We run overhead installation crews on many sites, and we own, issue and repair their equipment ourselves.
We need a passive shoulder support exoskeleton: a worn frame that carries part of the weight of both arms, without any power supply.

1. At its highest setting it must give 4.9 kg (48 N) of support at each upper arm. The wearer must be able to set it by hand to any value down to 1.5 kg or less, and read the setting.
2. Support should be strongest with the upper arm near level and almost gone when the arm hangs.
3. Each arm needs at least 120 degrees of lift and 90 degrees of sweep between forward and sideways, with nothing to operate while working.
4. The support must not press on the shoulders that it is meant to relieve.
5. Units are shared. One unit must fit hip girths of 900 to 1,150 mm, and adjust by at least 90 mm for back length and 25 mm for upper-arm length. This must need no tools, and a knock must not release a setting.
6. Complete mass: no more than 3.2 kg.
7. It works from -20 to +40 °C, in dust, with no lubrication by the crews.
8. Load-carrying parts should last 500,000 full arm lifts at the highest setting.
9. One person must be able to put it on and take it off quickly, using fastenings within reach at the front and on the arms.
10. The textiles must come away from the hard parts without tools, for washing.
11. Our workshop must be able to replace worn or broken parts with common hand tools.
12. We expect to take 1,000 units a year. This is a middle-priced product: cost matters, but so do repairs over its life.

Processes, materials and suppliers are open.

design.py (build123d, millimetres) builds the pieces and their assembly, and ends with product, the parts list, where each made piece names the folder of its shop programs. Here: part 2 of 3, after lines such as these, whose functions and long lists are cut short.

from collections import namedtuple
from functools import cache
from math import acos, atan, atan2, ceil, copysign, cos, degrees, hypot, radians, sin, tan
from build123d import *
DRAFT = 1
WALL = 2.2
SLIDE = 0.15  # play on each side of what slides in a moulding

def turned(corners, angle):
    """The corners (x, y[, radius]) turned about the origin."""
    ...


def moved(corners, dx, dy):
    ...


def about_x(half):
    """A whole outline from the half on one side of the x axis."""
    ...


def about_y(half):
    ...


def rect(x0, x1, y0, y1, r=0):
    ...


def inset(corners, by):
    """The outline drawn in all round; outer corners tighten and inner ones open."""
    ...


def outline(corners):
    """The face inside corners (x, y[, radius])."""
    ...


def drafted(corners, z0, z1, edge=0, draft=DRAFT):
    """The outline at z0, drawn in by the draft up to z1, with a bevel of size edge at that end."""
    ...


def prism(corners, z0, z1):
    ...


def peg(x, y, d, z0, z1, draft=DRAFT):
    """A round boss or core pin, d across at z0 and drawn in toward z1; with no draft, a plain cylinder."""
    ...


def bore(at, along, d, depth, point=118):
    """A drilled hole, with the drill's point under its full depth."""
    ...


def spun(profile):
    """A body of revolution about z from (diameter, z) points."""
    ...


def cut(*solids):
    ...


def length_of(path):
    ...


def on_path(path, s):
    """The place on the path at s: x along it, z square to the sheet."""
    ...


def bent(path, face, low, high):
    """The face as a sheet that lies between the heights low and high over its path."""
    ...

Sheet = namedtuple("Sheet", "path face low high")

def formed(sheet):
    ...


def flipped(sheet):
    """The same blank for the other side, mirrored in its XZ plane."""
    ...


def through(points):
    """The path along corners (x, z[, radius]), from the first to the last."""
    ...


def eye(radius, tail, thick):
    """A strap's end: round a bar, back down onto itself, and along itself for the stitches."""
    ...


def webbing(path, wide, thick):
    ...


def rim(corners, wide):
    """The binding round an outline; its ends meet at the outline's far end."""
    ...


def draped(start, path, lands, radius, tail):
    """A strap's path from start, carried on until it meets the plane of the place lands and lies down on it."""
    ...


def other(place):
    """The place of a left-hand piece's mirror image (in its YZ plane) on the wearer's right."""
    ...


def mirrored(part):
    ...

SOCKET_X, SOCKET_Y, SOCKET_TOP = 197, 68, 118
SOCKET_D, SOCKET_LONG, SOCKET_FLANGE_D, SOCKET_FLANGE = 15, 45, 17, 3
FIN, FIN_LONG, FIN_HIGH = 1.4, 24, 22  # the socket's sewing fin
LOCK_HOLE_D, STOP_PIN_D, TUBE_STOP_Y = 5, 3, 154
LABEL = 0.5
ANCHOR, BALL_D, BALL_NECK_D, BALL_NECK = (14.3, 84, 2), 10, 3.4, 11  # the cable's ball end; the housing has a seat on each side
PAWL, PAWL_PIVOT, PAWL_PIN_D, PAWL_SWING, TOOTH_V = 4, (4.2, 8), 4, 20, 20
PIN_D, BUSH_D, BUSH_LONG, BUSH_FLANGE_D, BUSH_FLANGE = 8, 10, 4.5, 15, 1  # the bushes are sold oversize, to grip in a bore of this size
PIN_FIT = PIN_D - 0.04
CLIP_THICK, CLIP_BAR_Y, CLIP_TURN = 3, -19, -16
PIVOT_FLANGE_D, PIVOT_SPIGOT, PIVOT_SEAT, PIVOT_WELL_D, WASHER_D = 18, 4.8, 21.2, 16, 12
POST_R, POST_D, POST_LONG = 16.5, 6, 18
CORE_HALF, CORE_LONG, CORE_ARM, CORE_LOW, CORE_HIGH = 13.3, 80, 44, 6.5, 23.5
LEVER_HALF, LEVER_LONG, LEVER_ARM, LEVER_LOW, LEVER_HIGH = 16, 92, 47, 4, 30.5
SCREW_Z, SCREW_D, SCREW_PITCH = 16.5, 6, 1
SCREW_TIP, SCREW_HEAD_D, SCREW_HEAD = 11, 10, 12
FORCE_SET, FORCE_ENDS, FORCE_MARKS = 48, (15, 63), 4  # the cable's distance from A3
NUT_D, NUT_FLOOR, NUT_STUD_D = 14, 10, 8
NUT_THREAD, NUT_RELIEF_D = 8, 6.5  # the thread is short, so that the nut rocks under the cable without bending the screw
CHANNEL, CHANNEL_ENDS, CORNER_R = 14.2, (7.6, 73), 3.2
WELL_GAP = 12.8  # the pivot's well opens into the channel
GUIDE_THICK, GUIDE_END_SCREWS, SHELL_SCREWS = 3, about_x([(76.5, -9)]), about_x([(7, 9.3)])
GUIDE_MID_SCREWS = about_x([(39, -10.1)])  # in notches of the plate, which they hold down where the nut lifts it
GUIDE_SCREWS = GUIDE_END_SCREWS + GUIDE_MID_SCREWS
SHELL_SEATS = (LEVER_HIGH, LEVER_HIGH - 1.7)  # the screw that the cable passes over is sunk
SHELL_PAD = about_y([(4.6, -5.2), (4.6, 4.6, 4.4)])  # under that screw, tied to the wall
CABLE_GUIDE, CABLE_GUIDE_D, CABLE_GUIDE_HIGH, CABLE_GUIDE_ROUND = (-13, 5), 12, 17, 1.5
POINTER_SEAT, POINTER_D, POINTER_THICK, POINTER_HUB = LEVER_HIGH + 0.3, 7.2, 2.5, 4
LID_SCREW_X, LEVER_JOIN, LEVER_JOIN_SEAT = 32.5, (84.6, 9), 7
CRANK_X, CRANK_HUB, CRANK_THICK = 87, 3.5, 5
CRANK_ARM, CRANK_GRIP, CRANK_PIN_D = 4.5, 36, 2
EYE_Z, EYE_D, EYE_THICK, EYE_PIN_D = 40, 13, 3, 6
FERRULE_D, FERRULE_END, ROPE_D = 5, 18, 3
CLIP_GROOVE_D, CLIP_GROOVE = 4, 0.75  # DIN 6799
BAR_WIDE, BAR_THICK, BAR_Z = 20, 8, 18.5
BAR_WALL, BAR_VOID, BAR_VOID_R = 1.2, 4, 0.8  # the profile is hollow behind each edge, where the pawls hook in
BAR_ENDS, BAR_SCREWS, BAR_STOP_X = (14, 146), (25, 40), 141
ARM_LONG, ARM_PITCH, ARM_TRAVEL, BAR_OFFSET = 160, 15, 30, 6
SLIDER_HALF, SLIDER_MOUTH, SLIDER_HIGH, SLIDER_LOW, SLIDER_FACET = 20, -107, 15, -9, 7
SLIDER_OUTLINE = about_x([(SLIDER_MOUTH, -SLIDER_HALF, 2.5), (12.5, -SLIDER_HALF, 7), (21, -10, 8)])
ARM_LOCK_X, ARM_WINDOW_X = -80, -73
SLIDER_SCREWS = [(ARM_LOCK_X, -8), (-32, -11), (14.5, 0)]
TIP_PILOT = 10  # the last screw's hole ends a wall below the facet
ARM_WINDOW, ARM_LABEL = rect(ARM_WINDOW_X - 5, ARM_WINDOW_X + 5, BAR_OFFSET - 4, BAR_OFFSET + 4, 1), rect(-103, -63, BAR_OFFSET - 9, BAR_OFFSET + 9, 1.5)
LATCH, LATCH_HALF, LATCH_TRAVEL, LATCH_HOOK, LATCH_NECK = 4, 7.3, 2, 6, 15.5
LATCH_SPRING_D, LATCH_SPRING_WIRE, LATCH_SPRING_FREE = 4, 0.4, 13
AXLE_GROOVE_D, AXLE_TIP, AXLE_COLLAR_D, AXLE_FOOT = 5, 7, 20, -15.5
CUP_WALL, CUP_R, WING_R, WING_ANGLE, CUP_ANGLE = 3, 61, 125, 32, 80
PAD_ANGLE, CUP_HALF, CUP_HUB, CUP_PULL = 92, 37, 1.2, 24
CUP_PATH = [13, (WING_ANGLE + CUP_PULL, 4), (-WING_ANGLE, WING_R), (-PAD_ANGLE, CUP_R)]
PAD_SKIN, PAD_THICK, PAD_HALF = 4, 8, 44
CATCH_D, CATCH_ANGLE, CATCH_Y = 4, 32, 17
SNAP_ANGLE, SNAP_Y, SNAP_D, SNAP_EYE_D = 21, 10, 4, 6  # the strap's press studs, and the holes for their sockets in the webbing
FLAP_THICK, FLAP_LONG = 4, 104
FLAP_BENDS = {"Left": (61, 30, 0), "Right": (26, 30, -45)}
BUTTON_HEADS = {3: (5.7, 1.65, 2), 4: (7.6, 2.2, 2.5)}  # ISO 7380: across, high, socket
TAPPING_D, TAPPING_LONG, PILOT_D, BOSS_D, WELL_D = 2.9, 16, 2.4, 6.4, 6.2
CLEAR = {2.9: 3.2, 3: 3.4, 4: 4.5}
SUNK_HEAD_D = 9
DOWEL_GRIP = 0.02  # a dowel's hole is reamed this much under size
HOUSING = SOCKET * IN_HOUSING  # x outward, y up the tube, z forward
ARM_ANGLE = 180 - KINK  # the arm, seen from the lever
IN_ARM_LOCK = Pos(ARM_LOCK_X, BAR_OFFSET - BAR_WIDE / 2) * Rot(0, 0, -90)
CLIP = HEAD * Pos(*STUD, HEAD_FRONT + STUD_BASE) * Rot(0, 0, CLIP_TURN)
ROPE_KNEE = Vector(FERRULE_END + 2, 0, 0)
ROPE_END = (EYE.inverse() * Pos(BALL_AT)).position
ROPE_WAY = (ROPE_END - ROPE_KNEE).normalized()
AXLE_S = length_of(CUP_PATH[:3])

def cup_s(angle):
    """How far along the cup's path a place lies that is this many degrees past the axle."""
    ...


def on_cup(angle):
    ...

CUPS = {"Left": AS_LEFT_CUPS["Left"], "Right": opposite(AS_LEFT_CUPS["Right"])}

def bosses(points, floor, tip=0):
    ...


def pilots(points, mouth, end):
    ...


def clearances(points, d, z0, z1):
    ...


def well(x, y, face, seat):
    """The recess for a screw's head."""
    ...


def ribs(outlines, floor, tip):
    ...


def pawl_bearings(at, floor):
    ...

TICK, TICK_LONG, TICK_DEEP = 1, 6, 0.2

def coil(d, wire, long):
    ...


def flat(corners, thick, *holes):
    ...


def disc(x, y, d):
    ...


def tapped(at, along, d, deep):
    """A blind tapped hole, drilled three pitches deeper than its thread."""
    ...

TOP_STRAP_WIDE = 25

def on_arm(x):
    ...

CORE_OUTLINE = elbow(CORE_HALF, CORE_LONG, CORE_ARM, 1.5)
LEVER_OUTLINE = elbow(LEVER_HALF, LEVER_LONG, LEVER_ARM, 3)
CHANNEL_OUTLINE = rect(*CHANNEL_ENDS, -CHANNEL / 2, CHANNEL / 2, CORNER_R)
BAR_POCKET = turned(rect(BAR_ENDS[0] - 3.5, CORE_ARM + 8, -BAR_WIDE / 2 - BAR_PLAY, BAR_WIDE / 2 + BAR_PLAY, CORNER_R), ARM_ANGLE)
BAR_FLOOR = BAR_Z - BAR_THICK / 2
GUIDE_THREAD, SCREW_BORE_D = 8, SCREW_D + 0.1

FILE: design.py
@cache
def make_left_lever_core():
    with BuildPart() as core:
        add(prism(CORE_OUTLINE, CORE_LOW, CORE_HIGH))
        cut(prism(CHANNEL_OUTLINE, NUT_FLOOR, CORE_HIGH), prism(BAR_POCKET, BAR_FLOOR, CORE_HIGH), peg(0, 0, PIVOT_WELL_D, PIVOT_SEAT, CORE_HIGH, 0))
        cut(prism(rect(0, FORCE_ENDS[0], -WELL_GAP / 2, WELL_GAP / 2), PIVOT_SEAT, CORE_HIGH))
        for at, d in (((0, 0), BUSH_D), (on_arm(POST_R), POST_D - DOWEL_GRIP), (on_arm(LID_SCREW_X), 3), *((on_arm(x), 4) for x in BAR_SCREWS)):
            cut(peg(*at, d, CORE_LOW, CORE_HIGH, 0))
        for x, y in GUIDE_SCREWS + SHELL_SCREWS:
            tapped((x, y, CORE_HIGH), (0, 0, -1), 3, GUIDE_THREAD)
        cut(bore((CORE_LONG, 0, SCREW_Z), (-1, 0, 0), SCREW_BORE_D, CORE_LONG - CHANNEL_ENDS[1] + 1))
    return core.part


def make_right_lever_core():
    return mirrored(make_left_lever_core())


def stud_slot(side_play, end_play):
    half, past = NUT_STUD_D / 2 + side_play, NUT_STUD_D / 2 + end_play
    return rect(FORCE_ENDS[0] - past, FORCE_ENDS[1] + past, -half, half, half)


GUIDE_OUTLINE = about_x([(WASHER_D / 2 + 1, -4.5, 1), (3, -5.5, 1), (3, -CORE_HALF, 1.5), (CORE_LONG + 1, -CORE_HALF, 1.5)])
GUIDE_NOTCHES = [Pos(x, y + copysign(CLEAR[3], y)) * SlotCenterToCenter(2 * CLEAR[3], CLEAR[3], rotation=90).face() for x, y in GUIDE_MID_SCREWS]
GUIDE_BLANK = Sheet([], outline(GUIDE_OUTLINE).cut(outline(stud_slot(0.2, 0)), *GUIDE_NOTCHES,
                                                   *(disc(x, y, CLEAR[3]) for x, y in GUIDE_END_SCREWS + SHELL_SCREWS)).face(), 0, GUIDE_THICK)


def make_guide_plate():
    return formed(GUIDE_BLANK)


def lever_gaps(side):
    """Where the arm bar, the lead screw's head and the folded crank pass the wall."""
    bar = drafted(turned(rect(CORE_ARM - 1, LEVER_ARM + 1, -BAR_WIDE / 2 - 0.4, BAR_WIDE / 2 + 0.4), ARM_ANGLE), SCREW_Z, BAR_Z + side * (BAR_THICK / 2 + 0.3))
    groove = [(CRANK_X - CRANK_GRIP, -LEVER_HALF - 1), (LEVER_LONG + 1, -LEVER_HALF - 1), (LEVER_LONG + 1, 0),
              (CORE_LONG + 2, 0), (CORE_LONG + 2, -CORE_HALF), (CRANK_X - CRANK_GRIP, -CORE_HALF)]
    head = Solid.make_cylinder(SCREW_HEAD_D / 2 + 0.4, 5, Plane((LEVER_LONG - 4, 0, SCREW_Z), z_dir=(1, 0, 0)))
    return [bar, prism(groove, SCREW_Z, SCREW_Z + side * (CRANK_THICK / 2 + 0.3)), head]


def lever_half(face, floor):
    add(drafted(LEVER_OUTLINE, SCREW_Z, face, 2))
    cut(drafted(inset(LEVER_OUTLINE, WALL), SCREW_Z, floor), *lever_gaps(copysign(1, face - SCREW_Z)))
    bosses([LEVER_JOIN], floor, SCREW_Z)


def cable_guide():
    """With the arm down, this post keeps the cable from crossing the pivot. It stands above the cable at every mark and swing."""
    foot, top = CABLE_GUIDE_D + 2 * WALL, CABLE_GUIDE_D - 2 * CABLE_GUIDE_HIGH * tan(radians(DRAFT))
    side = [(0, -1), (foot, -1), (foot, 0), (CABLE_GUIDE_D, 0, CABLE_GUIDE_ROUND), (top, CABLE_GUIDE_HIGH, CABLE_GUIDE_ROUND), (0, CABLE_GUIDE_HIGH)]
    return Pos(*CABLE_GUIDE, LEVER_HIGH) * spun(side)


def cable_guide_core():
    return peg(*CABLE_GUIDE, CABLE_GUIDE_D - 2 * WALL, LEVER_HIGH - WALL, LEVER_HIGH + CABLE_GUIDE_HIGH - WALL)


def shell_well():
    return well(*SHELL_SCREWS[1], *SHELL_SEATS)


@cache
def make_left_lever_shell():
    floor, first, last = LEVER_HIGH - WALL, *FORCE_ENDS
    with BuildPart() as shell:
        lever_half(LEVER_HIGH, floor)
        bosses(SHELL_SCREWS[:1], floor, CORE_HIGH + GUIDE_THICK)
        add(drafted(moved(SHELL_PAD, *SHELL_SCREWS[1]), floor + 0.3, CORE_HIGH + GUIDE_THICK))
        add(drafted(turned(rect(22, LEVER_ARM - 2.5, -LEVER_HALF + 2.5, LEVER_HALF - 2.5, 1.5), ARM_ANGLE), LEVER_HIGH - 0.2, LEVER_HIGH + 1.2, 0.9))  # the collar
        add(cable_guide())
        cut(cable_guide_core(), shell_well(), prism(stud_slot(0.5, 0.4), floor - 1, LEVER_HIGH))
        with BuildSketch(Plane.XY.offset(LEVER_HIGH)):
            with Locations(((first + last) / 2, -11.8)):
                with GridLocations((last - first) / (FORCE_MARKS - 1), 0, FORCE_MARKS, 1):
                    Rectangle(TICK, 3)
        extrude(amount=-0.4, mode=Mode.SUBTRACT)
        pilots([LEVER_JOIN], SCREW_Z, floor)
        clearances(SHELL_SCREWS, 3, CORE_HIGH, LEVER_HIGH)
    return shell.part


def make_right_lever_shell():
    return mirrored(make_left_lever_shell())


@cache
def make_left_lever_lid():
    with BuildPart() as lid:
        lever_half(LEVER_LOW, CORE_LOW)
        add(peg(*LEVER_JOIN, WELL_D + 3.2, CORE_LOW - 0.3, LEVER_JOIN_SEAT + 2))
        cut(prism(turned(rect(-10.5, 26, -10.5, 10.5, 7), ARM_ANGLE), LEVER_LOW, CORE_LOW + 1), prism(rect(22, 50, -5.5, 5.5, 1.5), LEVER_LOW, CORE_LOW + 1))
        cut(well(*LEVER_JOIN, LEVER_LOW, LEVER_JOIN_SEAT))
        clearances([LEVER_JOIN], TAPPING_D, LEVER_LOW, SCREW_Z)
        clearances([on_arm(LID_SCREW_X)], 3, LEVER_LOW, CORE_LOW)
    return lid.part


def make_right_lever_lid():
    return mirrored(make_left_lever_lid())


SCREW_CLIP = CHANNEL_ENDS[1] - 0.05
SCREW_THREAD_END = SCREW_CLIP - CLIP_GROOVE - 2.2
SCREW_SLOT = CRANK_THICK + 0.2
SCREW_PROFILE = [(SCREW_D - 1.6, SCREW_TIP), (SCREW_D, SCREW_TIP + 0.8), (SCREW_D, SCREW_CLIP - CLIP_GROOVE),
                 (CLIP_GROOVE_D, SCREW_CLIP - CLIP_GROOVE), (CLIP_GROOVE_D, SCREW_CLIP), (SCREW_D, SCREW_CLIP),
                 (SCREW_D, CORE_LONG + 0.05), (SCREW_HEAD_D, CORE_LONG + 0.05),
                 (SCREW_HEAD_D, CORE_LONG + SCREW_HEAD - 0.5), (SCREW_HEAD_D - 1, CORE_LONG + SCREW_HEAD)]


def make_lead_screw():
    """M6 x 1, which locks itself. Its axis is z, counted from A3; the crank's pin lies along x."""
    with BuildPart() as screw:
        add(spun([(0, SCREW_TIP), *SCREW_PROFILE, (0, CORE_LONG + SCREW_HEAD)]))
        cut(prism(rect(-SCREW_SLOT / 2, SCREW_SLOT / 2, -SCREW_HEAD_D, SCREW_HEAD_D), CRANK_X - CRANK_HUB, CORE_LONG + SCREW_HEAD))
        cut(bore((-SCREW_HEAD_D, 0, CRANK_X), (1, 0, 0), CRANK_PIN_D, 2 * SCREW_HEAD_D))
    return screw.part


NUT_RELIEF = (NUT_D - NUT_THREAD) / 2
EYE_SEAT, NUT_CLIP = EYE_Z - EYE_THICK / 2 - 0.05, EYE_Z + EYE_THICK / 2 + 0.05
NUT_PROFILE = [(NUT_D - 1, NUT_FLOOR + 0.05), (NUT_D, NUT_FLOOR + 0.55), (NUT_D, CORE_HIGH - 0.1), (NUT_STUD_D, CORE_HIGH - 0.1),
               (NUT_STUD_D, POINTER_SEAT), (POINTER_D, POINTER_SEAT), (POINTER_D, EYE_SEAT), (EYE_PIN_D, EYE_SEAT),
               (EYE_PIN_D, NUT_CLIP), (CLIP_GROOVE_D, NUT_CLIP), (CLIP_GROOVE_D, NUT_CLIP + CLIP_GROOVE),
               (EYE_PIN_D, NUT_CLIP + CLIP_GROOVE), (EYE_PIN_D, NUT_CLIP + 1.7), (EYE_PIN_D - 0.6, NUT_CLIP + 2)]


def make_travelling_nut():
    """Its stud is knurled above the pointer's shoulder."""
    with BuildPart() as nut:
        add(spun([(0, NUT_PROFILE[0][1]), *NUT_PROFILE, (0, NUT_PROFILE[-1][1])]))
        cut(bore((-NUT_D, 0, SCREW_Z), (1, 0, 0), SCREW_D, 2 * NUT_D))
        cut(*(bore((way * NUT_D / 2, 0, SCREW_Z), (-way, 0, 0), NUT_RELIEF_D, NUT_RELIEF) for way in (1, -1)))
    return nut.part


def make_pointer():
    with BuildPart() as pointer:
        add(prism(about_y([(0, -12.5, 0.6), (7, -3, 6), (7, 7, 6.5)]), 0, POINTER_THICK))
        add(peg(0, 0, POINTER_D + 4, POINTER_THICK, POINTER_HUB))
        cut(peg(0, 0, POINTER_D - 0.06, 0, POINTER_HUB, 0))
    return pointer.part


CRANK_REACH = CORE_HALF + CRANK_ARM
CRANK_OUTLINE = [(CRANK_HUB, CRANK_HUB), (0.2 - CRANK_HUB, CRANK_HUB, 3.2), (0.2 - CRANK_HUB, -CORE_HALF, 1),
                 (1 - CRANK_GRIP, -CORE_HALF, 1.5), (1 - CRANK_GRIP, -CRANK_REACH, 2), (CRANK_HUB, -CRANK_REACH, 6)]


def make_crank():
    """Folded, it lies in the lever's groove and locks the screw; its square heel stops it when it is out."""
    with BuildPart() as crank:
        add(prism(CRANK_OUTLINE, -CRANK_THICK / 2, CRANK_THICK / 2))
        cut(*(peg(0, y, 2, side * CRANK_THICK / 2, side * 1.2) for y in (-7, -14) for side in (1, -1)))  # cored against sink
        cut(peg(0, 0, CRANK_PIN_D - 0.09, -CRANK_THICK, CRANK_THICK, 0))  # tight on its pin, so that it stays as it is put
    return crank.part


def make_cable_eye():
    with BuildPart() as end:
        Cylinder(EYE_D / 2, EYE_THICK)
        add([prism(rect(0, 10, -FERRULE_D / 2 + 0.3, FERRULE_D / 2 - 0.3), -EYE_THICK / 2, EYE_THICK / 2),
             Solid.make_cylinder(FERRULE_D / 2, FERRULE_END - 8, Plane.YZ.offset(8))])
        Hole(EYE_PIN_D / 2 + 0.05)
        cut(Solid.make_cylinder(ROPE_D / 2, FERRULE_END, Plane.YZ.offset(10)))
    return end.part


def make_cable_rope():
    with BuildPart() as rope:
        with BuildLine():
            FilletPolyline((10, 0, 0), ROPE_KNEE, ROPE_END - ROPE_WAY * (BALL_NECK + 2), radius=12)
        with BuildSketch(Plane.YZ.offset(10)):
            Circle(ROPE_D / 2)
        sweep()
    return rope.part


def make_cable_ball():
    with BuildPart() as end:
        Sphere(BALL_D / 2)
        add(spun([(0, 0), (BALL_NECK_D, 0), (BALL_NECK_D, BALL_NECK), (4.6, BALL_NECK + 1), (4.6, BALL_NECK + 10),
                  (ROPE_D, BALL_NECK + 11), (ROPE_D, BALL_NECK + 2), (0, BALL_NECK + 2)]))
    return end.part


PUCK_LOW, PUCK_HIGH, PUCK_D, PUCK_TAIL = -5, 6.5, 19, 21


def puck_room():
    return [peg(0, 0, EYE_D - 0.3, PUCK_LOW, 4.2, 0), drafted(rect(0, PUCK_TAIL + 1, -FERRULE_D / 2 - 0.2, FERRULE_D / 2 + 0.2), PUCK_LOW, FERRULE_D / 2 + 0.2)]


def make_cable_cover():
    with BuildPart() as cover:
        add(spun([(0, PUCK_LOW), (PUCK_D, PUCK_LOW), (PUCK_D - 0.6, PUCK_HIGH, 3), (0, PUCK_HIGH)]))
        add(drafted(rect(0, PUCK_TAIL, -5, 5, 1.5), PUCK_LOW, 5, 1.4))
        cut(*puck_room())
    return cover.part


# ---------------------------------------------------------------- arm bar and cup interface

ARM_LENGTHS = range(ARM_LONG, ARM_LONG + ARM_TRAVEL + 1, ARM_PITCH)
BAR_LOCK_HOLES = [long + ARM_LOCK_X + way * TOOTH_V for way in (-1, 1) for long in ARM_LENGTHS]
BAR_TICKS = [long + ARM_WINDOW_X for long in ARM_LENGTHS]
BAR_VOIDS = [moved(rect(-BAR_VOID / 2, BAR_VOID / 2, -BAR_VOID / 2, BAR_VOID / 2, BAR_VOID_R), way * ((BAR_WIDE - BAR_VOID) / 2 - BAR_WALL), 0)
             for way in (1, -1)]


def make_arm_bar():
    """The lock holes go through, so that one bar serves both sides; its scale is on +z."""
    with BuildPart() as bar:
        with BuildSketch(Plane.YZ.offset(BAR_ENDS[0])):
            Rectangle(BAR_WIDE, BAR_THICK)
            add([outline(void) for void in BAR_VOIDS], mode=Mode.SUBTRACT)
        extrude(amount=BAR_ENDS[1] - BAR_ENDS[0])
        with Locations([(x, 0) for x in BAR_SCREWS]):
            Hole(CLEAR[4] / 2)
        with Locations((BAR_STOP_X, 0)):
            Hole(STOP_PIN_D / 2)
        cut(*(bore((x, -BAR_WIDE, 0), (0, 1, 0), LOCK_HOLE_D, 2 * BAR_WIDE) for x in BAR_LOCK_HOLES))
        with BuildSketch(Plane.XY.offset(BAR_THICK / 2)):
            with Locations([(x, 0) for x in BAR_TICKS]):
                SlotOverall(TICK_LONG, TICK, rotation=90)
        extrude(amount=-TICK_DEEP, mode=Mode.SUBTRACT)
    return bar.part


def slider_gaps(side):
    half = BAR_WIDE / 2 + SLIDE + 0.05
    mouth = drafted(rect(SLIDER_MOUTH - 1, SLIDER_MOUTH + 3, BAR_OFFSET - half, BAR_OFFSET + half), 0, side * (BAR_THICK / 2 + SLIDE), draft=0.5)
    necks = [prism(rect(-LATCH_HALF - SLIDE, LATCH_HALF + SLIDE, way * (SLIDER_HALF - 2.8), way * (SLIDER_HALF + 1)), -side, side * (LATCH / 2 + SLIDE))
             for way in (1, -1)]
    return [mouth, *necks]


def slider_half(face, edge, axle_boss):
    side = copysign(1, face)
    floor, end, edges = face - side * WALL, BAR_ENDS[1] - ARM_LONG + 2, BAR_WIDE / 2 + SLIDE
    stops = (BAR_STOP_X - ARM_LONG - ARM_TRAVEL - STOP_PIN_D / 2, BAR_STOP_X - ARM_LONG + STOP_PIN_D / 2)
    add(drafted(SLIDER_OUTLINE, 0, face, edge))
    cut(drafted(inset(SLIDER_OUTLINE, WALL), 0, floor, max(edge - 1.3, 0)), *slider_gaps(side))
    runners = [rect(SLIDER_MOUTH + 1.5, end, BAR_OFFSET + y - 0.8, BAR_OFFSET + y + 0.8) for y in (-5.5, 5.5)]
    cross = [rect(x, x + way * 1.6, BAR_OFFSET - 5.5, BAR_OFFSET + 5.5) for x, way in zip(stops, (-1, 1))]
    guides = [rect(ARM_LOCK_X + 27, end, BAR_OFFSET - edges - 1.6, BAR_OFFSET - edges),
              *(rect(way * (LATCH_HALF + SLIDE), way * (LATCH_HALF + 1.8), -11, 11) for way in (1, -1))]
    body = drafted(inset(SLIDER_OUTLINE, WALL / 2), 0, face - side * WALL / 2, edge - 0.6)
    add([drafted(corners, floor + 0.3 * side, side * (BAR_THICK / 2 + SLIDE), draft=0.5) & body for corners in runners + cross])
    add([drafted(rect(x - 0.8, x + 0.8, BAR_OFFSET + edges, SLIDER_HALF), floor, 0, draft=0.5) & body for x in range(-90, -15, 18)])
    ribs(guides, floor, 0)
    add(peg(0, 0, axle_boss, floor + 0.3 * side, side * (LATCH / 2 + SLIDE)))
    add([peg(x, y, BOSS_D, floor + 0.3 * side, 0) & body for x, y in SLIDER_SCREWS])
    pawl_bearings(IN_ARM_LOCK, floor)


@cache
def make_left_slider_shell():
    with BuildPart() as shell:
        slider_half(SLIDER_HIGH, SLIDER_FACET, PIN_D + 4.4)
        cut(peg(0, 0, PIN_D + 0.25, LATCH / 2, SLIDER_HIGH - WALL, 0.7))
        pilots(SLIDER_SCREWS[:-1], 0, SLIDER_HIGH - WALL)
        pilots(SLIDER_SCREWS[-1:], 0, TIP_PILOT)
    return shell.part


def make_right_slider_shell():
    return mirrored(make_left_slider_shell())


@cache
def make_left_slider_base():
    with BuildPart() as base:
        slider_half(SLIDER_LOW, 1.5, BUSH_D + 3.6)
        cut(peg(0, 0, BUSH_D, 0, SLIDER_LOW, 0), prism(ARM_WINDOW, SLIDER_LOW + WALL + 1, SLIDER_LOW),
            prism(inset(ARM_LABEL, -0.2), SLIDER_LOW + LABEL, SLIDER_LOW - 1))
        clearances(SLIDER_SCREWS, TAPPING_D, 0, SLIDER_LOW)
    return base.part


def make_right_slider_base():
    return mirrored(make_left_slider_base())


LATCH_HEAD = SLIDER_HALF + LATCH_TRAVEL


def make_release_button():
    """Its hook reaches round to the far side of the axle's groove; two of them lie head to tail."""
    arm, groove, inner = PIN_D / 2 + 0.3, AXLE_GROOVE_D / 2 + 0.05, SLIDER_HALF - WALL - 0.05
    plate = [(-LATCH_HALF, LATCH_HEAD + 1), (-LATCH_HALF, inner), (-LATCH_HALF - 1.5, inner), (-LATCH_HALF - 1.5, LATCH_NECK),
             (arm, LATCH_NECK, 1), (arm, -groove, 0.5), (-2.5, -groove), (-2.5, -LATCH_HOOK),
             (LATCH_HALF, -LATCH_HOOK, 1.5), (LATCH_HALF, LATCH_HEAD + 1)]
    with BuildPart() as button:
        add(prism(plate, -LATCH / 2, LATCH / 2))
        add([prism(rect(-1, 1, y - 1.5, y + 1), -1, 1) for y in (LATCH_NECK, -LATCH_HOOK)])  # spigots for the springs
        for side in (1, -1):
            add(drafted(about_y([(9.5, LATCH_HEAD), (7, LATCH_HEAD + 3, 1.5)]), 0, side * 5.5, 0.6))
    return button.part


def make_release_spring():
    return coil(LATCH_SPRING_D, LATCH_SPRING_WIRE, LATCH_NECK - LATCH_HOOK)


AXLE_SHOULDER, AXLE_THREAD = SLIDER_LOW - BUSH_FLANGE - 0.1, 8
AXLE_PROFILE = [(AXLE_COLLAR_D, AXLE_FOOT), (AXLE_COLLAR_D, AXLE_FOOT + 2), (BUSH_FLANGE_D - 1, AXLE_SHOULDER),
                (PIN_FIT, AXLE_SHOULDER), (PIN_FIT, -LATCH / 2 - SLIDE), (AXLE_GROOVE_D, -LATCH / 2 - SLIDE),
                (AXLE_GROOVE_D, LATCH / 2 + SLIDE), (PIN_FIT, LATCH / 2 + SLIDE), (PIN_FIT, AXLE_TIP - 1.5), (PIN_FIT - 3, AXLE_TIP)]


def make_cup_axle():
    with BuildPart() as axle:
        add(spun([(0, AXLE_FOOT), *AXLE_PROFILE, (0, AXLE_TIP)]))
        tapped((0, 0, AXLE_FOOT), (0, 0, 1), 4, AXLE_THREAD)
    return axle.part


# ---------------------------------------------------------------- cup

WING_S = length_of(CUP_PATH[:2])
CUP_OUTLINE = about_x([(0, -18, 4), (WING_S + 3, -18, 6), (WING_S + 30, -CUP_HALF, 25), (cup_s(CUP_ANGLE), -CUP_HALF, 14)])
PAD_OUTLINE = about_x([(WING_S + 0.5, -PAD_HALF + 2, 38), (AXLE_S, -PAD_HALF, 200), (cup_s(PAD_ANGLE), -PAD_HALF + 5)])
CUP_WINDOW = rect(WING_S + 21, WING_S + 37, -10, 10, 2)
CATCHES = [(on_cup(CATCH_ANGLE) * Pos(0, way * CATCH_Y)).position for way in (1, -1)]
SNAP_HEADS = [(on_cup(SNAP_ANGLE) * Pos(0, way * SNAP_Y, -CUP_WALL)).position for way in (1, -1)]


def along_pull(corners, high, z0, z1):
    """The body that an outline on the cup, high over its path, sweeps as the mould opens; it is widest at z0."""
    return drafted([((on_path(CUP_PATH, s) * Pos(0, 0, high)).position.X, y, *r) for s, y, *r in corners], z0, z1)


def make_cup_shell():
    with BuildPart() as shell:
        add(bent(CUP_PATH, outline(CUP_OUTLINE), -CUP_WALL, 0))
        add([bent(CUP_PATH, outline(rect(WING_S + 20, cup_s(CUP_ANGLE), way * 26, way * 28.5)), -1,
                  2.5) & along_pull(rect(WING_S + 34, cup_s(CUP_ANGLE) - 10, -30, 30), 0, 0, 99) for way in (1, -1)])
        add(on_cup(0) * spun([(0, -2), (AXLE_COLLAR_D + 6, -2), (AXLE_COLLAR_D, CUP_HUB), (0, CUP_HUB)]) & bent(CUP_PATH,
                outline(rect(AXLE_S - 20, AXLE_S + 20, -20, 20)), -1, 6))
        add([peg(at.X, at.Y, CATCH_D, at.Z - 1, at.Z - CUP_WALL - 4, 0) for at in CATCHES])
        cut(prism(rect(4.5, 9.5, -13.5, 13.5, 1.5), -CUP_WALL - 1, 1), along_pull(CUP_WINDOW, 0, 45, 0))  # the arm strap hooks into this slot
        with Locations(on_cup(0) * Pos(0, 0, -CUP_WALL) * Rot(180, 0, 0)):
            CounterSinkHole(CLEAR[4] / 2, SUNK_HEAD_D / 2, 10, 90)
        cut(*(on_cup(SNAP_ANGLE) * peg(0, way * SNAP_Y, SNAP_D - 0.05, -CUP_WALL - 1, 1, 0) for way in (1, -1)))  # tight on the studs
    return shell.part


def make_cup_pad():
    face, cushion = -CUP_WALL, inset(PAD_OUTLINE, 6)
    grooves = [[(AXLE_S - 22, 0), (AXLE_S - 41, way * 42), (AXLE_S - 34, way * 42), (AXLE_S - 16, 0)] for way in (1, -1)]
    grooves += [rect(AXLE_S - 4, AXLE_S + 6, -15, 15, 3), rect(cup_s(55), cup_s(61), -42, 42)]
    with BuildPart() as pad:
        add(bent(CUP_PATH, outline(PAD_OUTLINE).cut(outline(CUP_WINDOW)).face(), face - PAD_SKIN, face))
        add(bent(CUP_PATH, outline(cushion).cut(outline(CUP_WINDOW)).face(), face - PAD_THICK,
                 face - PAD_SKIN).cut(*(along_pull(groove, face - PAD_SKIN, 0, 60) for groove in grooves)))
        cut(*(peg(at.X, at.Y, CATCH_D - 0.7, at.Z, at.Z - CUP_WALL - 4.2, 0) for at in CATCHES))
        cut(*(peg(at.X, at.Y, 9, at.Z + 2, at.Z - 2.7, 5) for at in SNAP_HEADS))
    return pad.part


# ---------------------------------------------------------------- straps and buckles

WEB, THIN_WEB, BINDING = 1.5, 1, 1
BINDING_WIDE, TAB, PATCH = 8, 2, 0.5
BAR_D, BAR_PITCH, LIP = 4, 13, (24, 3.5)  # ladder buckles
BAR_EYE = (BAR_D + WEB) / 2 + 0.05
BAR_HIGH = Pos(0, 0, BAR_EYE)  # a buckle's bars, seen from its strap


def ladder_buckle(strap):
    half = strap / 2 + 0.75
    with BuildPart() as buckle:
        for way in (1, -1):
            add(Plane.XZ.location * prism([(-3, -3, 2.9), (BAR_PITCH + 3, -3, 8), (LIP[0] + 4, LIP[1] - 1.5, 2), (LIP[0] + 2, LIP[1] + 3, 2),
                                           (BAR_PITCH, 3.6, 10), (-3, 3, 2.9)], way * half, way * (half + 3.5)))
        add([Solid.make_cylinder(BAR_D / 2, 2 * half, Plane((x, -half, z), z_dir=(0, 1, 0))) for x, z in ((0, 0), (BAR_PITCH, 0), LIP)])
    return buckle.part


def make_narrow_buckle():
    return ladder_buckle(BACK_STRAP_WIDE)


def make_side_buckle():
    return ladder_buckle(SIDE_STRAP_WIDE)


def make_wide_buckle():
    return ladder_buckle(REAR_STRAP_WIDE)


CLASP_STRAP, CLASP_WIDE, CLASP_HIGH, CLASP_SOCKET, CLASP_PLUG = 20, 26, 7.5, 27, 15
CLASP_SLOT, CLASP_BAR, CLASP_WALL, CLASP_RING = 3.2, 2.8, 1.3, 5
CLASP_DEEP, CLASP_EYE = 19.3, 3.1


def clasp_slots(*places):
    cut(*(prism(rect(x - CLASP_SLOT / 2, x + CLASP_SLOT / 2, -CLASP_STRAP / 2 - 0.5, CLASP_STRAP / 2 + 0.5), -1, CLASP_HIGH + 1) for x in places))


def clasp_side(thick_to, end):
    return Plane.XZ.location * prism([(0, 0), (thick_to, 0), (end, 0.29 * CLASP_HIGH), (end, 0.71 * CLASP_HIGH), (thick_to, CLASP_HIGH), (0, CLASP_HIGH)],
                                     -CLASP_WIDE, CLASP_WIDE)


def make_chest_buckle_socket():
    with BuildPart() as socket:
        add(prism(rect(-CLASP_SOCKET, 0, -CLASP_WIDE / 2, CLASP_WIDE / 2, 2.6), 0, CLASP_HIGH) & clasp_side(-13.5, -CLASP_SOCKET))
        cut(prism(rect(-CLASP_DEEP, 0, -11, 11), CLASP_WALL, CLASP_HIGH - CLASP_WALL),
            prism(rect(-17, -CLASP_RING, -CLASP_WIDE, CLASP_WIDE), CLASP_WALL, CLASP_HIGH - CLASP_WALL))
        cut(*(peg(-11.5, way * 15.5, 13, 0, CLASP_HIGH, 0) for way in (1, -1)))
        clasp_slots(CLASP_BAR + CLASP_SLOT / 2 - CLASP_SOCKET)
    return socket.part


def make_chest_buckle_plug():
    prong = [(1, 8.4), (1, 10.8), (-CLASP_RING - 0.1, 10.8), (-CLASP_RING - 0.1, CLASP_WIDE / 2), (-12, 12.2, 10), (-18, 6.2), (-18, 4.4), (-11.6, 8.4)]
    with BuildPart() as plug:
        add(prism(rect(0.1, CLASP_PLUG, -CLASP_WIDE / 2, CLASP_WIDE / 2, 2), 0, CLASP_HIGH) & clasp_side(3, CLASP_PLUG))
        add([prism(corners, CLASP_WALL + 0.2, CLASP_HIGH - CLASP_WALL - 0.2)
             for corners in (prong, [(x, -y, *r) for x, y, *r in prong], rect(-14, 1, -1.5, 1.5))])
        clasp_slots(*(CLASP_PLUG - CLASP_BAR - CLASP_SLOT / 2 - k * (CLASP_BAR + CLASP_SLOT) for k in (0, 1)))
    return plug.part


def looped(run, tail, wide, thick=WEB, radius=BAR_EYE):
    """A straight strap that turns back round a bar."""
    return webbing([run, *eye(radius, tail, thick)], wide, thick)


def grip_tab(long, wide):
    return [(-long / 2, -wide / 2, 1), (long / 2 - 6, -wide / 2, 1), (long / 2, wide / 2, 1), (3 - long / 2, wide / 2, 1)]


# ---------------------------------------------------------------- belt: x runs round it from the back, y up, z inward

LINING = 2
BELT_INSIDE, BELT_CLOTH, BELT_START, BELT_CORNER = 8, 2, 48, 35
BELT_CORNER_R, BELT_HIP, BELT_FRONT_Y, BELT_FRONT_R = 25, (24, 14), -104, 700
BELT_END, POCKET_THICK, POCKET_WIDE, POCKET_WING = 26, 2, 38, 26
POCKET_R = (SOCKET_D + POCKET_THICK) / 2
BELT_LEAD = [BELT_START, (BELT_CORNER, BELT_CORNER_R), sum(BELT_HIP)]
SOCKET_S = length_of(BELT_LEAD) - BELT_HIP[1]
AT_SOCKET = Pos(SOCKET_X, SOCKET_Y) * Rot(0, 0, -BELT_CORNER) * Rot(90, 0, 0) * Pos(0, 0, BELT_CLOTH + POCKET_THICK / 2 + POCKET_R)
BELT = AT_SOCKET * on_path(BELT_LEAD, SOCKET_S).inverse()

BELT_OUTSIDE = -BELT_CLOTH - BINDING


def belt_path(front_r, past):
    """Round the hip into the front's arc, and on past the middle."""
    hip = Plane(AT_SOCKET * Pos(BELT_HIP[1], 0))
    reach = hip.origin - Vector(0, BELT_FRONT_Y + BELT_FRONT_R)
    radius = (front_r ** 2 - reach.length ** 2) / (2 * (front_r + reach.dot(hip.z_dir)))
    left = (reach + hip.z_dir * radius).get_angle(Vector(0, -1))
    path = [*BELT_LEAD, (180 - BELT_CORNER - left, radius), (left + degrees((past - BELT_END) / front_r), front_r), BELT_END]
    return path, length_of(path) - past


UNDER_PATH, UNDER_MIDDLE = belt_path(BELT_FRONT_R, 62)
OVER_PATH, OVER_MIDDLE = belt_path(BELT_FRONT_R + BELT_CLOTH + 2 * THIN_WEB, 140)
BELT_TOP = [(0, 128, 35), (50, 131, 60), (100, 120, 150), (180, 98, 120), (240, 102, 200), (330, 117, 300)]
BELT_BOTTOM = [(0, 42, 30), (90, 12, 200), (160, 0, 200), (245, 0, 120), (330, 26, 300)]


def belt_outline(middle, past, low, high, r):
    return [*BELT_BOTTOM, (middle, 40, 340), (middle + past, low, r), (middle + past, high, r), (middle, 122, 340), *reversed(BELT_TOP)]


UNDER_OUTLINE, OVER_OUTLINE = belt_outline(UNDER_MIDDLE, 60, 35, 119, 20), belt_outline(OVER_MIDDLE, 136, 24, 112, 36)
LEFT_BELT_PAD = Sheet(UNDER_PATH, outline(UNDER_OUTLINE), 0, BELT_INSIDE - LINING)
LEFT_BELT_LINING = LEFT_BELT_PAD._replace(low=BELT_INSIDE - LINING, high=BELT_INSIDE)
LEFT_BELT_COVER = Sheet(UNDER_PATH, outline(UNDER_OUTLINE), -BELT_CLOTH, 0)
LEFT_BELT_BINDING = Sheet(UNDER_PATH, rim(UNDER_OUTLINE, BINDING_WIDE), BELT_OUTSIDE, -BELT_CLOTH)
LOOP_TAPE = Sheet(UNDER_PATH, outline(rect(UNDER_MIDDLE - 120, UNDER_MIDDLE + 40, 52, 102, 6)), BELT_OUTSIDE, -BELT_CLOTH)


def on_right_belt(face, low, high):
    return flipped(Sheet(OVER_PATH, face, low, high))


RIGHT_BELT_PAD = on_right_belt(outline(OVER_OUTLINE).cut(outline(rect(OVER_MIDDLE - 64, 999, -1, 199))).face(), 0, BELT_INSIDE - LINING)
RIGHT_BELT_LINING = RIGHT_BELT_PAD._replace(low=BELT_INSIDE - LINING, high=BELT_INSIDE)
RIGHT_BELT_COVER = on_right_belt(outline(OVER_OUTLINE), -BELT_CLOTH, 0)
RIGHT_BELT_BINDING = on_right_belt(rim(OVER_OUTLINE, BINDING_WIDE), BELT_OUTSIDE, -BELT_CLOTH)
HOOK_TAPE = on_right_belt(outline(rect(OVER_MIDDLE - 40, OVER_MIDDLE + 116, 52, 102, 6)), 0, THIN_WEB)
BELT_TONGUE = on_right_belt(outline(inset(OVER_OUTLINE, BINDING_WIDE + 1)).cut(outline(rect(-1, OVER_MIDDLE - 128, -1, 199))).face(), BELT_OUTSIDE, -BELT_CLOTH)
BELT_REFLECTOR = on_right_belt(outline([(OVER_MIDDLE - 48, 46), (OVER_MIDDLE + 54, 44), (OVER_MIDDLE + 54, 53), (OVER_MIDDLE - 44, 55)]),
                               BELT_OUTSIDE - PATCH, BELT_OUTSIDE)
BELT_TAB = on_right_belt(outline(moved(turned(grip_tab(50, 16), 70), OVER_MIDDLE + 70, 69)), BELT_OUTSIDE - TAB, BELT_OUTSIDE)
HIP_LABEL = on_right_belt(outline(rect(90, 140, 80, 104, 4)), BELT_INSIDE, BELT_INSIDE + PATCH)

BELT_POCKET = webbing([POCKET_WING, (270, POCKET_R), POCKET_R - 2 * POCKET_THICK - 1 - FIN, (-90, POCKET_THICK + 1), POCKET_WING - POCKET_R - POCKET_THICK - 1],
                      POCKET_WIDE, POCKET_THICK)
POCKET = AT_SOCKET * Pos(-POCKET_WING, SOCKET_TOP - SOCKET_FLANGE - POCKET_WIDE / 2, -BELT_CLOTH - POCKET_THICK / 2) * Rot(180, 0, 0)

REAR_STRAP_WIDE, REAR_STRAP_Z, REAR_BUCKLE_X, REAR_STRAP_END = 50, 103, 92, 150
REAR = Pos(0, BELT.position.Y - BELT_OUTSIDE + WEB / 2, REAR_STRAP_Z) * Rot(-90, 0, 0)  # x across the back, y down, z outward
BELT_STRAP = looped(REAR_STRAP_END + REAR_BUCKLE_X - BAR_PITCH, 60, REAR_STRAP_WIDE)
BELT_BUCKLE_STRAP = looped(REAR_STRAP_END - REAR_BUCKLE_X, 30, REAR_STRAP_WIDE)
SIZE_LABEL = flat(rect(-53, -8, -23, 5, 1), PATCH)
SIZE_TAIL = webbing([24, (-6, 20), 72, *eye(1.6, 6, THIN_WEB)], 20, THIN_WEB)
AT_SIZE_TAIL = REAR * Pos(-88, 10, -(WEB + THIN_WEB) / 2) * Rot(0, 0, -38)

# ---------------------------------------------------------------- shoulder harness: x runs from the back over the shoulder, y across, z outward

SHOULDER = Plane((0, 72, 430), x_dir=(0, 0, 1), z_dir=(0, 1, 0)).location
SHOULDER_PATH = [75, (-25, 50), 44, (-65, 24), 8, (-90, 80), 199]
SHOULDER_INSIDE, SHOULDER_CLOTH, SHOULDER_LONG, PANEL_S = 8, 1.5, 498, 340
SHOULDER_OUTSIDE = SHOULDER_CLOTH + BINDING
SHOULDER_OUTLINE = [(0, 88, 25), (180, 83, 400), (380, 88, 400), (SHOULDER_LONG, 104, 28),
                    (SHOULDER_LONG, 168, 28), (360, 152, 400), (180, 149, 400), (0, 150, 25)]
SHOULDER_PAD = Sheet(SHOULDER_PATH, outline(SHOULDER_OUTLINE), LINING - SHOULDER_INSIDE, 0)
SHOULDER_LINING = SHOULDER_PAD._replace(low=-SHOULDER_INSIDE, high=LINING - SHOULDER_INSIDE)
SHOULDER_COVER = Sheet(SHOULDER_PATH, outline(SHOULDER_OUTLINE), 0, SHOULDER_CLOTH)
SHOULDER_BINDING = Sheet(SHOULDER_PATH, rim(SHOULDER_OUTLINE, BINDING_WIDE - 2), SHOULDER_CLOTH, SHOULDER_OUTSIDE)
CHEST_PANEL = flat(inset([(PANEL_S, 87, 8), *SHOULDER_OUTLINE[2:5], (PANEL_S + 4, 151, 8)], BINDING_WIDE - 1), BINDING)
CHEST_REFLECTOR = flat([(PANEL_S + 12, 137), (PANEL_S + 84, 143), (PANEL_S + 84, 151), (PANEL_S + 16, 145)], PATCH)
CHEST_TAB, SIDE_TAB = flat(grip_tab(48, 16), TAB), flat(about_x([(-8, -15, 1), (8, -10, 1)]), TAB)


def on_shoulder(s, across, high):
    return SHOULDER * on_path(SHOULDER_PATH, s) * Pos(0, across, high)


def on_chest(high):
    """The flat front of the left pad, in the pad's own x and y."""
    return on_shoulder(PANEL_S, 0, high) * Pos(-PANEL_S, 0)


def turned_over(place, thick):
    """The places of a flat piece that is laid on the right side face down."""
    return [place, other(place) * Pos(0, 0, thick) * Rot(0, 180, 0)]


BACK_STRAP_WIDE, BACK_BUCKLE_X, BACK_STRAP_END = 38, 70, 146
BACK = on_shoulder(119, 0, SHOULDER_OUTSIDE + WEB / 2) * Rot(0, 0, 90)
BACK_STRAP = looped(BACK_STRAP_END + BACK_BUCKLE_X - BAR_PITCH, 86, BACK_STRAP_WIDE)
BACK_BUCKLE_STRAP = looped(BACK_STRAP_END - BACK_BUCKLE_X, 30, BACK_STRAP_WIDE)

CHEST_BUCKLE_X, CHEST_STRAP_END = -44, 118
CHEST = on_shoulder(464, 0, SHOULDER_OUTSIDE + THIN_WEB / 2) * Rot(0, 0, 90)
CHEST_BUCKLE = CHEST * Pos(CHEST_BUCKLE_X, 0, CLASP_EYE - CLASP_HIGH / 2)
CHEST_STRAP = looped(CHEST_STRAP_END - CHEST_BUCKLE_X - CLASP_PLUG + CLASP_BAR / 2, 60, CLASP_STRAP, THIN_WEB, CLASP_EYE)
CHEST_BUCKLE_STRAP = looped(CHEST_STRAP_END + CHEST_BUCKLE_X - CLASP_SOCKET + CLASP_BAR / 2, 18, CLASP_STRAP, THIN_WEB, CLASP_EYE)

# A side strap rises from the belt to its buckle, which hangs under the pad's end; its tail sets the height of the harness.
SIDE_STRAP_X, SIDE_STRAP_WIDE, SIDE_SEAM, SIDE_BUCKLE_RUN, SIDE_TAIL = 146, 25, 38, 24, 64
SIDE = on_shoulder(SHOULDER_LONG - SIDE_SEAM, SIDE_STRAP_X, -SHOULDER_INSIDE - THIN_WEB / 2)
SIDE_GAP = BELT.position.Y - BELT_INSIDE - THIN_WEB / 2 - SIDE.position.Y
SIDE_PATH = through([(0, 0), (SIDE_SEAM + 22, 0, 60), (SIDE.position.Z - 150, -SIDE_GAP, 50), (SIDE.position.Z - 92, -SIDE_GAP)])
SIDE_EYE, SIDE_UPPER = (BAR_D + THIN_WEB) / 2 + 0.05, [*SIDE_PATH[:2], SIDE_BUCKLE_RUN]
SIDE_BUCKLE_STRAP = webbing(SIDE_UPPER + eye(SIDE_EYE, 6, THIN_WEB), SIDE_STRAP_WIDE, THIN_WEB)
SIDE_BUCKLE = SIDE * on_path(SIDE_UPPER, length_of(SIDE_UPPER)) * Pos(0, 0, SIDE_EYE)
SIDE_FOOT = SIDE * on_path(SIDE_PATH, length_of(SIDE_PATH)) * Rot(0, 0, 180)
SIDE_STRAP = webbing([*SIDE_PATH[:-3:-1], SIDE_PATH[2] - SIDE_BUCKLE_RUN - BAR_PITCH, *eye(SIDE_EYE, SIDE_TAIL, THIN_WEB)], SIDE_STRAP_WIDE, THIN_WEB)

BRACE_WIDE = 20
BRACE = on_shoulder(34, 116, SHOULDER_OUTSIDE + THIN_WEB / 2) * Rot(0, 0, 168)
BRACE_END = AT_SOCKET * Pos(0, 0, BELT_INSIDE + THIN_WEB / 2) * Rot(180, 0, 0)
BRACE_STRAP = webbing(draped(BRACE, [62, (16, 8, 60)], BRACE_END, 8, 264), BRACE_WIDE, THIN_WEB)
TUBE_LOOP_S, TUBE_LOOP_R = 274, 12.5
TUBE_LOOP = BRACE * on_path(BRACE_STRAP.path, TUBE_LOOP_S) * Rot(0, 0, -90)


def tube_loop():
    """Sewn to both faces of the brace strap, and round the height tube."""
    tube = Plane(TUBE_LOOP.inverse() * HOUSING)
    x, _, z = tube.origin - tube.y_dir * (tube.origin.Y / tube.y_dir.Y)
    half, r = BRACE_WIDE / 2, TUBE_LOOP_R
    return webbing(through([(-half, -THIN_WEB), (x + r, -THIN_WEB, r), (x + r, z + r, r - 1), (x - r, z + r, r - 1), (x - r, THIN_WEB, 4), (-half, THIN_WEB)]),
                   BRACE_WIDE, THIN_WEB)


TUBE_LOOP_STRAP = tube_loop()
CLIP_EYE = 2.85
TOP_EYE = eye(CLIP_EYE, 14, THIN_WEB)[::-1]
UNDER_CLIP = CLIP * Pos(0, CLIP_BAR_Y, CLIP_THICK / 2) * Rot(0, 0, -90) * Rot(180, 0, 0) * Pos(0, 0, -CLIP_EYE)
TOP_END = on_shoulder(0, 0, SHOULDER_CLOTH + THIN_WEB / 2)
TOP_STRAP = webbing(TOP_EYE + draped(UNDER_CLIP, [42, (-33, 10, -38)], TOP_END, 10, 15), TOP_STRAP_WIDE, THIN_WEB)
TOP = UNDER_CLIP * on_path(TOP_EYE, length_of(TOP_EYE)).inverse()

# ---------------------------------------------------------------- soft parts of the cup

ARM_STRAP_WIDE, ROOT_ANGLES, ROOT_RUN = 38, (14, 28), 26
FLAP_ROOT, FLAP_RIM, FLAP_HALF = CUP_ANGLE + 1, 7, PAD_HALF - 5
ROOT = on_cup(ROOT_ANGLES[0]) * Pos(0, 0, WEB / 2)
ROOT_PATH = [(ROOT_ANGLES[0] - ROOT_ANGLES[1], CUP_R + WEB / 2), ROOT_RUN]
ROOT_SNAP_S = (CUP_R + WEB / 2) * radians(SNAP_ANGLE - ROOT_ANGLES[0])
ROOT_WEBBING = webbing(ROOT_PATH + eye(BAR_EYE, 6, WEB), ARM_STRAP_WIDE, WEB)
ROOT_STRAP = ROOT_WEBBING._replace(face=ROOT_WEBBING.face.cut(*(disc(ROOT_SNAP_S, way * SNAP_Y, SNAP_EYE_D) for way in (1, -1))).face())
CUP_BUCKLE = ROOT * on_path(ROOT_PATH, length_of(ROOT_PATH)) * BAR_HIGH
ARM_EYE = eye(BAR_EYE, 5, WEB)[::-1]
UNDER_BUCKLE = CUP_BUCKLE * Pos(BAR_PITCH, 0) * BAR_HIGH.inverse()
ARM_STRAP = UNDER_BUCKLE * on_path(ARM_EYE, length_of(ARM_EYE)).inverse()
FLAP_FACE = FLAP_THICK - CUP_WALL
STRAP_OUT = {"Left": [26, (-72, 14), 27, (28, 14, 16)], "Right": [26, (-107, 14), 25, (24, 14, 17)]}
STRAP_ON_FLAP = {"Left": 18, "Right": 16}
STRAP_BACK = {"Left": [(104, 5), 20, (33, 30), 27, (35, 25), 33], "Right": [(80, 5), 37, (109, 22, -28), 26, (63, 25, 37), 42]}


def flap_path(side):
    bend = FLAP_BENDS[side]
    lead = [(FLAP_ROOT - PAD_ANGLE, CUP_R), 2 + FLAP_HALF * abs(tan(radians(bend[2]))), bend]
    return [*lead, FLAP_LONG - length_of(lead)]


FLAP_OUTLINE = about_x([(0, -FLAP_HALF, 3), (FLAP_LONG, -FLAP_HALF, 26)])


def handed_sheet(side, sheet):
    return sheet if side == "Left" else flipped(sheet)


def flap(side):
    return handed_sheet(side, Sheet(flap_path(side), outline(FLAP_OUTLINE), -CUP_WALL, FLAP_FACE))


def flap_face(side):
    return handed_sheet(side, Sheet(flap_path(side), outline(inset(FLAP_OUTLINE, FLAP_RIM)).cut(outline(rect(-1, 50, -50, 50))).face(),
                                    FLAP_FACE, FLAP_FACE + THIN_WEB))


def arm_strap(side):
    lands = on_cup(FLAP_ROOT) * on_path(flap_path(side), FLAP_LONG) * Pos(0, 0, FLAP_FACE + THIN_WEB + WEB / 2)
    path = ARM_EYE + draped(UNDER_BUCKLE, STRAP_OUT[side], lands, 10, STRAP_ON_FLAP[side]) + STRAP_BACK[side] + eye(BAR_EYE, 5, WEB)
    return handed_sheet(side, webbing(path, ARM_STRAP_WIDE, WEB))


def strap_end(side):
    """The arm strap's frame where it turns round the hook's bar."""
    path = arm_strap(side).path
    return CUPS[side] * ARM_STRAP * on_path(path, length_of(path[:-4]))


def make_strap_hook():
    half = ARM_STRAP_WIDE / 2 + 0.75
    with BuildPart() as hook:
        add(prism(about_x([(-2, -half - 3, 2), (9, -half - 3, 3), (11, -16.5, 1), (22, -16.5, 3)]), -1.5, 1.5))
        cut(prism(rect(-3, 5, -half, half), -1.5, 1.5))
        add([Solid.make_cylinder(BAR_D / 2, 2 * half, Plane((0, -half, 0), z_dir=(0, 1, 0))),
             Plane.XZ.location * prism([(19.5, 0), (22, 0), (22, 7.5, 2), (15, 7.5), (15, 5), (19.5, 5)], -13, 13)])
    return hook.part


CUP_TAB = flat(turned(grip_tab(34, 12), 90), TAB)


# ---------------------------------------------------------------- the cut and sewn pieces

def make_left_belt_pad():
    return formed(LEFT_BELT_PAD)


def make_left_belt_cover():
    return formed(LEFT_BELT_COVER)


def make_left_belt_binding():
    return formed(LEFT_BELT_BINDING)


def make_loop_tape():
    return formed(LOOP_TAPE)


def make_right_belt_pad():
    return formed(RIGHT_BELT_PAD)


def make_right_belt_cover():
    return formed(RIGHT_BELT_COVER)


def make_right_belt_binding():
    return formed(RIGHT_BELT_BINDING)


def make_hook_tape():
    return formed(HOOK_TAPE)


def make_belt_tongue():
    return formed(BELT_TONGUE)


def make_belt_reflector():
    return formed(BELT_REFLECTOR)


def make_belt_tab():
    return formed(BELT_TAB)


def make_hip_label():
    return formed(HIP_LABEL)


def make_belt_pocket():
    return formed(BELT_POCKET)


def make_belt_strap():
    return formed(BELT_STRAP)


def make_belt_buckle_strap():
    return formed(BELT_BUCKLE_STRAP)


def make_size_label():
    return formed(SIZE_LABEL)


def make_size_tail():
    return formed(SIZE_TAIL)


def make_chest_panel():
    return formed(CHEST_PANEL)


def make_chest_reflector():
    return formed(CHEST_REFLECTOR)


def make_chest_tab():
    return formed(CHEST_TAB)


def make_side_tab():
    return formed(SIDE_TAB)


def make_back_strap():
    return formed(BACK_STRAP)


def make_back_buckle_strap():
    return formed(BACK_BUCKLE_STRAP)


def make_chest_strap():
    return formed(CHEST_STRAP)


def make_chest_buckle_strap():
    return formed(CHEST_BUCKLE_STRAP)


def make_side_buckle_strap():
    return formed(SIDE_BUCKLE_STRAP)


def make_side_strap():
    return formed(SIDE_STRAP)


def make_root_strap():
    return formed(ROOT_STRAP)


def make_cup_tab():
    return formed(CUP_TAB)


def make_left_shoulder_pad():
    return formed(SHOULDER_PAD)


def make_right_shoulder_pad():
    return formed(flipped(SHOULDER_PAD))


def make_left_shoulder_cover():
    return formed(SHOULDER_COVER)


def make_right_shoulder_cover():
    return formed(flipped(SHOULDER_COVER))


def make_left_shoulder_binding():
    return formed(SHOULDER_BINDING)


def make_right_shoulder_binding():
    return formed(flipped(SHOULDER_BINDING))


def make_left_brace_strap():
    return formed(BRACE_STRAP)


def make_right_brace_strap():
    return formed(flipped(BRACE_STRAP))


def make_left_top_strap():
    return formed(TOP_STRAP)


def make_right_top_strap():
    return formed(flipped(TOP_STRAP))


def make_tube_loop():
    return formed(TUBE_LOOP_STRAP)


def make_left_flap():
    return formed(flap("Left"))


def make_right_flap():
    return formed(flap("Right"))


def make_left_flap_face():
    return formed(flap_face("Left"))


def make_right_flap_face():
    return formed(flap_face("Right"))


def make_left_arm_strap():
    return formed(arm_strap("Left"))


def make_right_arm_strap():
    return formed(arm_strap("Right"))


def make_left_belt_lining():
    return formed(LEFT_BELT_LINING)


def make_right_belt_lining():
    return formed(RIGHT_BELT_LINING)


def make_left_shoulder_lining():
    return formed(SHOULDER_LINING)


def make_right_shoulder_lining():
    return formed(flipped(SHOULDER_LINING))


# ---------------------------------------------------------------- standard parts

def hex_socket(across, top, deep):
    return prism([turned([(across / 2 / cos(radians(30)), 0)], 60 * k)[0] for k in range(6)], top - deep, top)


def make_button_screw(d, long):
    across, high, key = BUTTON_HEADS[d]
    with BuildPart() as screw:
        add(spun([(0, -long), (0.78 * d, -long), (d, 0.12 * d - long), (d, 0), (across, 0), (across, 0.15 * high),
                  (0.85 * across, 0.7 * high, d / 2), (0.8 * d, high), (0, high)]))
        cut(hex_socket(key, high, 0.6 * high))
    return screw.part


def make_sunk_screw(long):
    with BuildPart() as screw:
        add(spun([(0, -long), (3.2, -long), (4, 0.4 - long), (4, -2.48), (8.96, 0), (0, 0)]))
        cut(hex_socket(2.5, 0, 1.8))
    return screw.part


def make_tapping_screw():
    with BuildPart() as screw:
        add(spun([(0, -TAPPING_LONG), (0.6, -TAPPING_LONG), (TAPPING_D, 2.3 - TAPPING_LONG), (TAPPING_D, 0), (5.5, 0), (5.5, 1.4), (3.6, 2.4), (0, 2.4)]))
        cut(prism(rect(-1.4, 1.4, -0.3, 0.3), 1, 2.4), prism(rect(-0.3, 0.3, -1.4, 1.4), 1, 2.4))
    return screw.part


def make_spring_pin(d, long):
    wall = d / 5
    with BuildPart() as pin:
        add(spun([(d - 2 * wall, 0), (d - wall, 0), (d, wall), (d, long - wall), (d - wall, long), (d - 2 * wall, long)]))
        cut(prism(rect(-0.06 * d, 0.06 * d, -d, 0), 0, long))
    return pin.part


def make_dowel(d, long):
    with BuildPart() as dowel:
        Cylinder(d / 2, long, align=(Align.CENTER, Align.CENTER, Align.MIN))
        chamfer(dowel.edges().filter_by(GeomType.CIRCLE), d / 10)
    return dowel.part


def make_bush():
    with BuildPart() as bush:
        add(spun([(PIN_D + 0.6, BUSH_FLANGE), (PIN_D, BUSH_FLANGE - 0.3), (PIN_D, -BUSH_LONG), (BUSH_D - 0.92, -BUSH_LONG),
                  (BUSH_D, 0.8 - BUSH_LONG), (BUSH_D, 0), (BUSH_FLANGE_D, 0), (BUSH_FLANGE_D, BUSH_FLANGE, 0.2)]))
    return bush.part


def make_washer():
    with BuildPart() as washer:
        Cylinder(WASHER_D / 2, 1, align=(Align.CENTER, Align.CENTER, Align.MIN))
        Hole(4.3 / 2)
    return washer.part


def make_e_clip():
    with BuildPart() as clip:
        add(spun([(CLIP_GROOVE_D, 0), (9, 0), (9, 0.7), (CLIP_GROOVE_D, 0.7)]))
        cut(prism(about_x([(0, -1.65), (2, -1.65), (5, -3)]), 0, 1))
    return clip.part


def make_strap_stud():
    """Pressed into the cup's wall from inside; z is counted from the strap's outer face."""
    foot = -CUP_WALL - WEB
    with BuildPart() as stud:
        add(spun([(0, foot - 2.4), (4.6, foot - 2.4, 2.5), (7, foot - 0.1), (SNAP_D, foot - 0.1), (SNAP_D, 0.6),
                  (3.2, 0.8), (3.2, 1.5), (SNAP_D, 1.9), (3.2, 2.7), (0, 2.7)]))
    return stud.part


def make_strap_socket():
    """Clinched into the strap; its throat springs over the stud's tip."""
    with BuildPart() as socket:
        add(spun([(4.3, 0.1 - WEB), (SNAP_EYE_D, 0.1 - WEB), (SNAP_EYE_D, 0), (12, 0), (12, 2.6), (9, 3.6), (0, 3.6),
                  (0, 2.9), (4.4, 2.9), (4.4, 1.6), (3.4, 1.4), (3.4, 0.9), (4.3, 0.7)]))
    return socket.part


# ---------------------------------------------------------------- where the left frame's small pieces sit

DOWN, ALONG_X, ALONG_Y = Rot(180, 0, 0), Rot(0, 90, 0), Rot(-90, 0, 0)
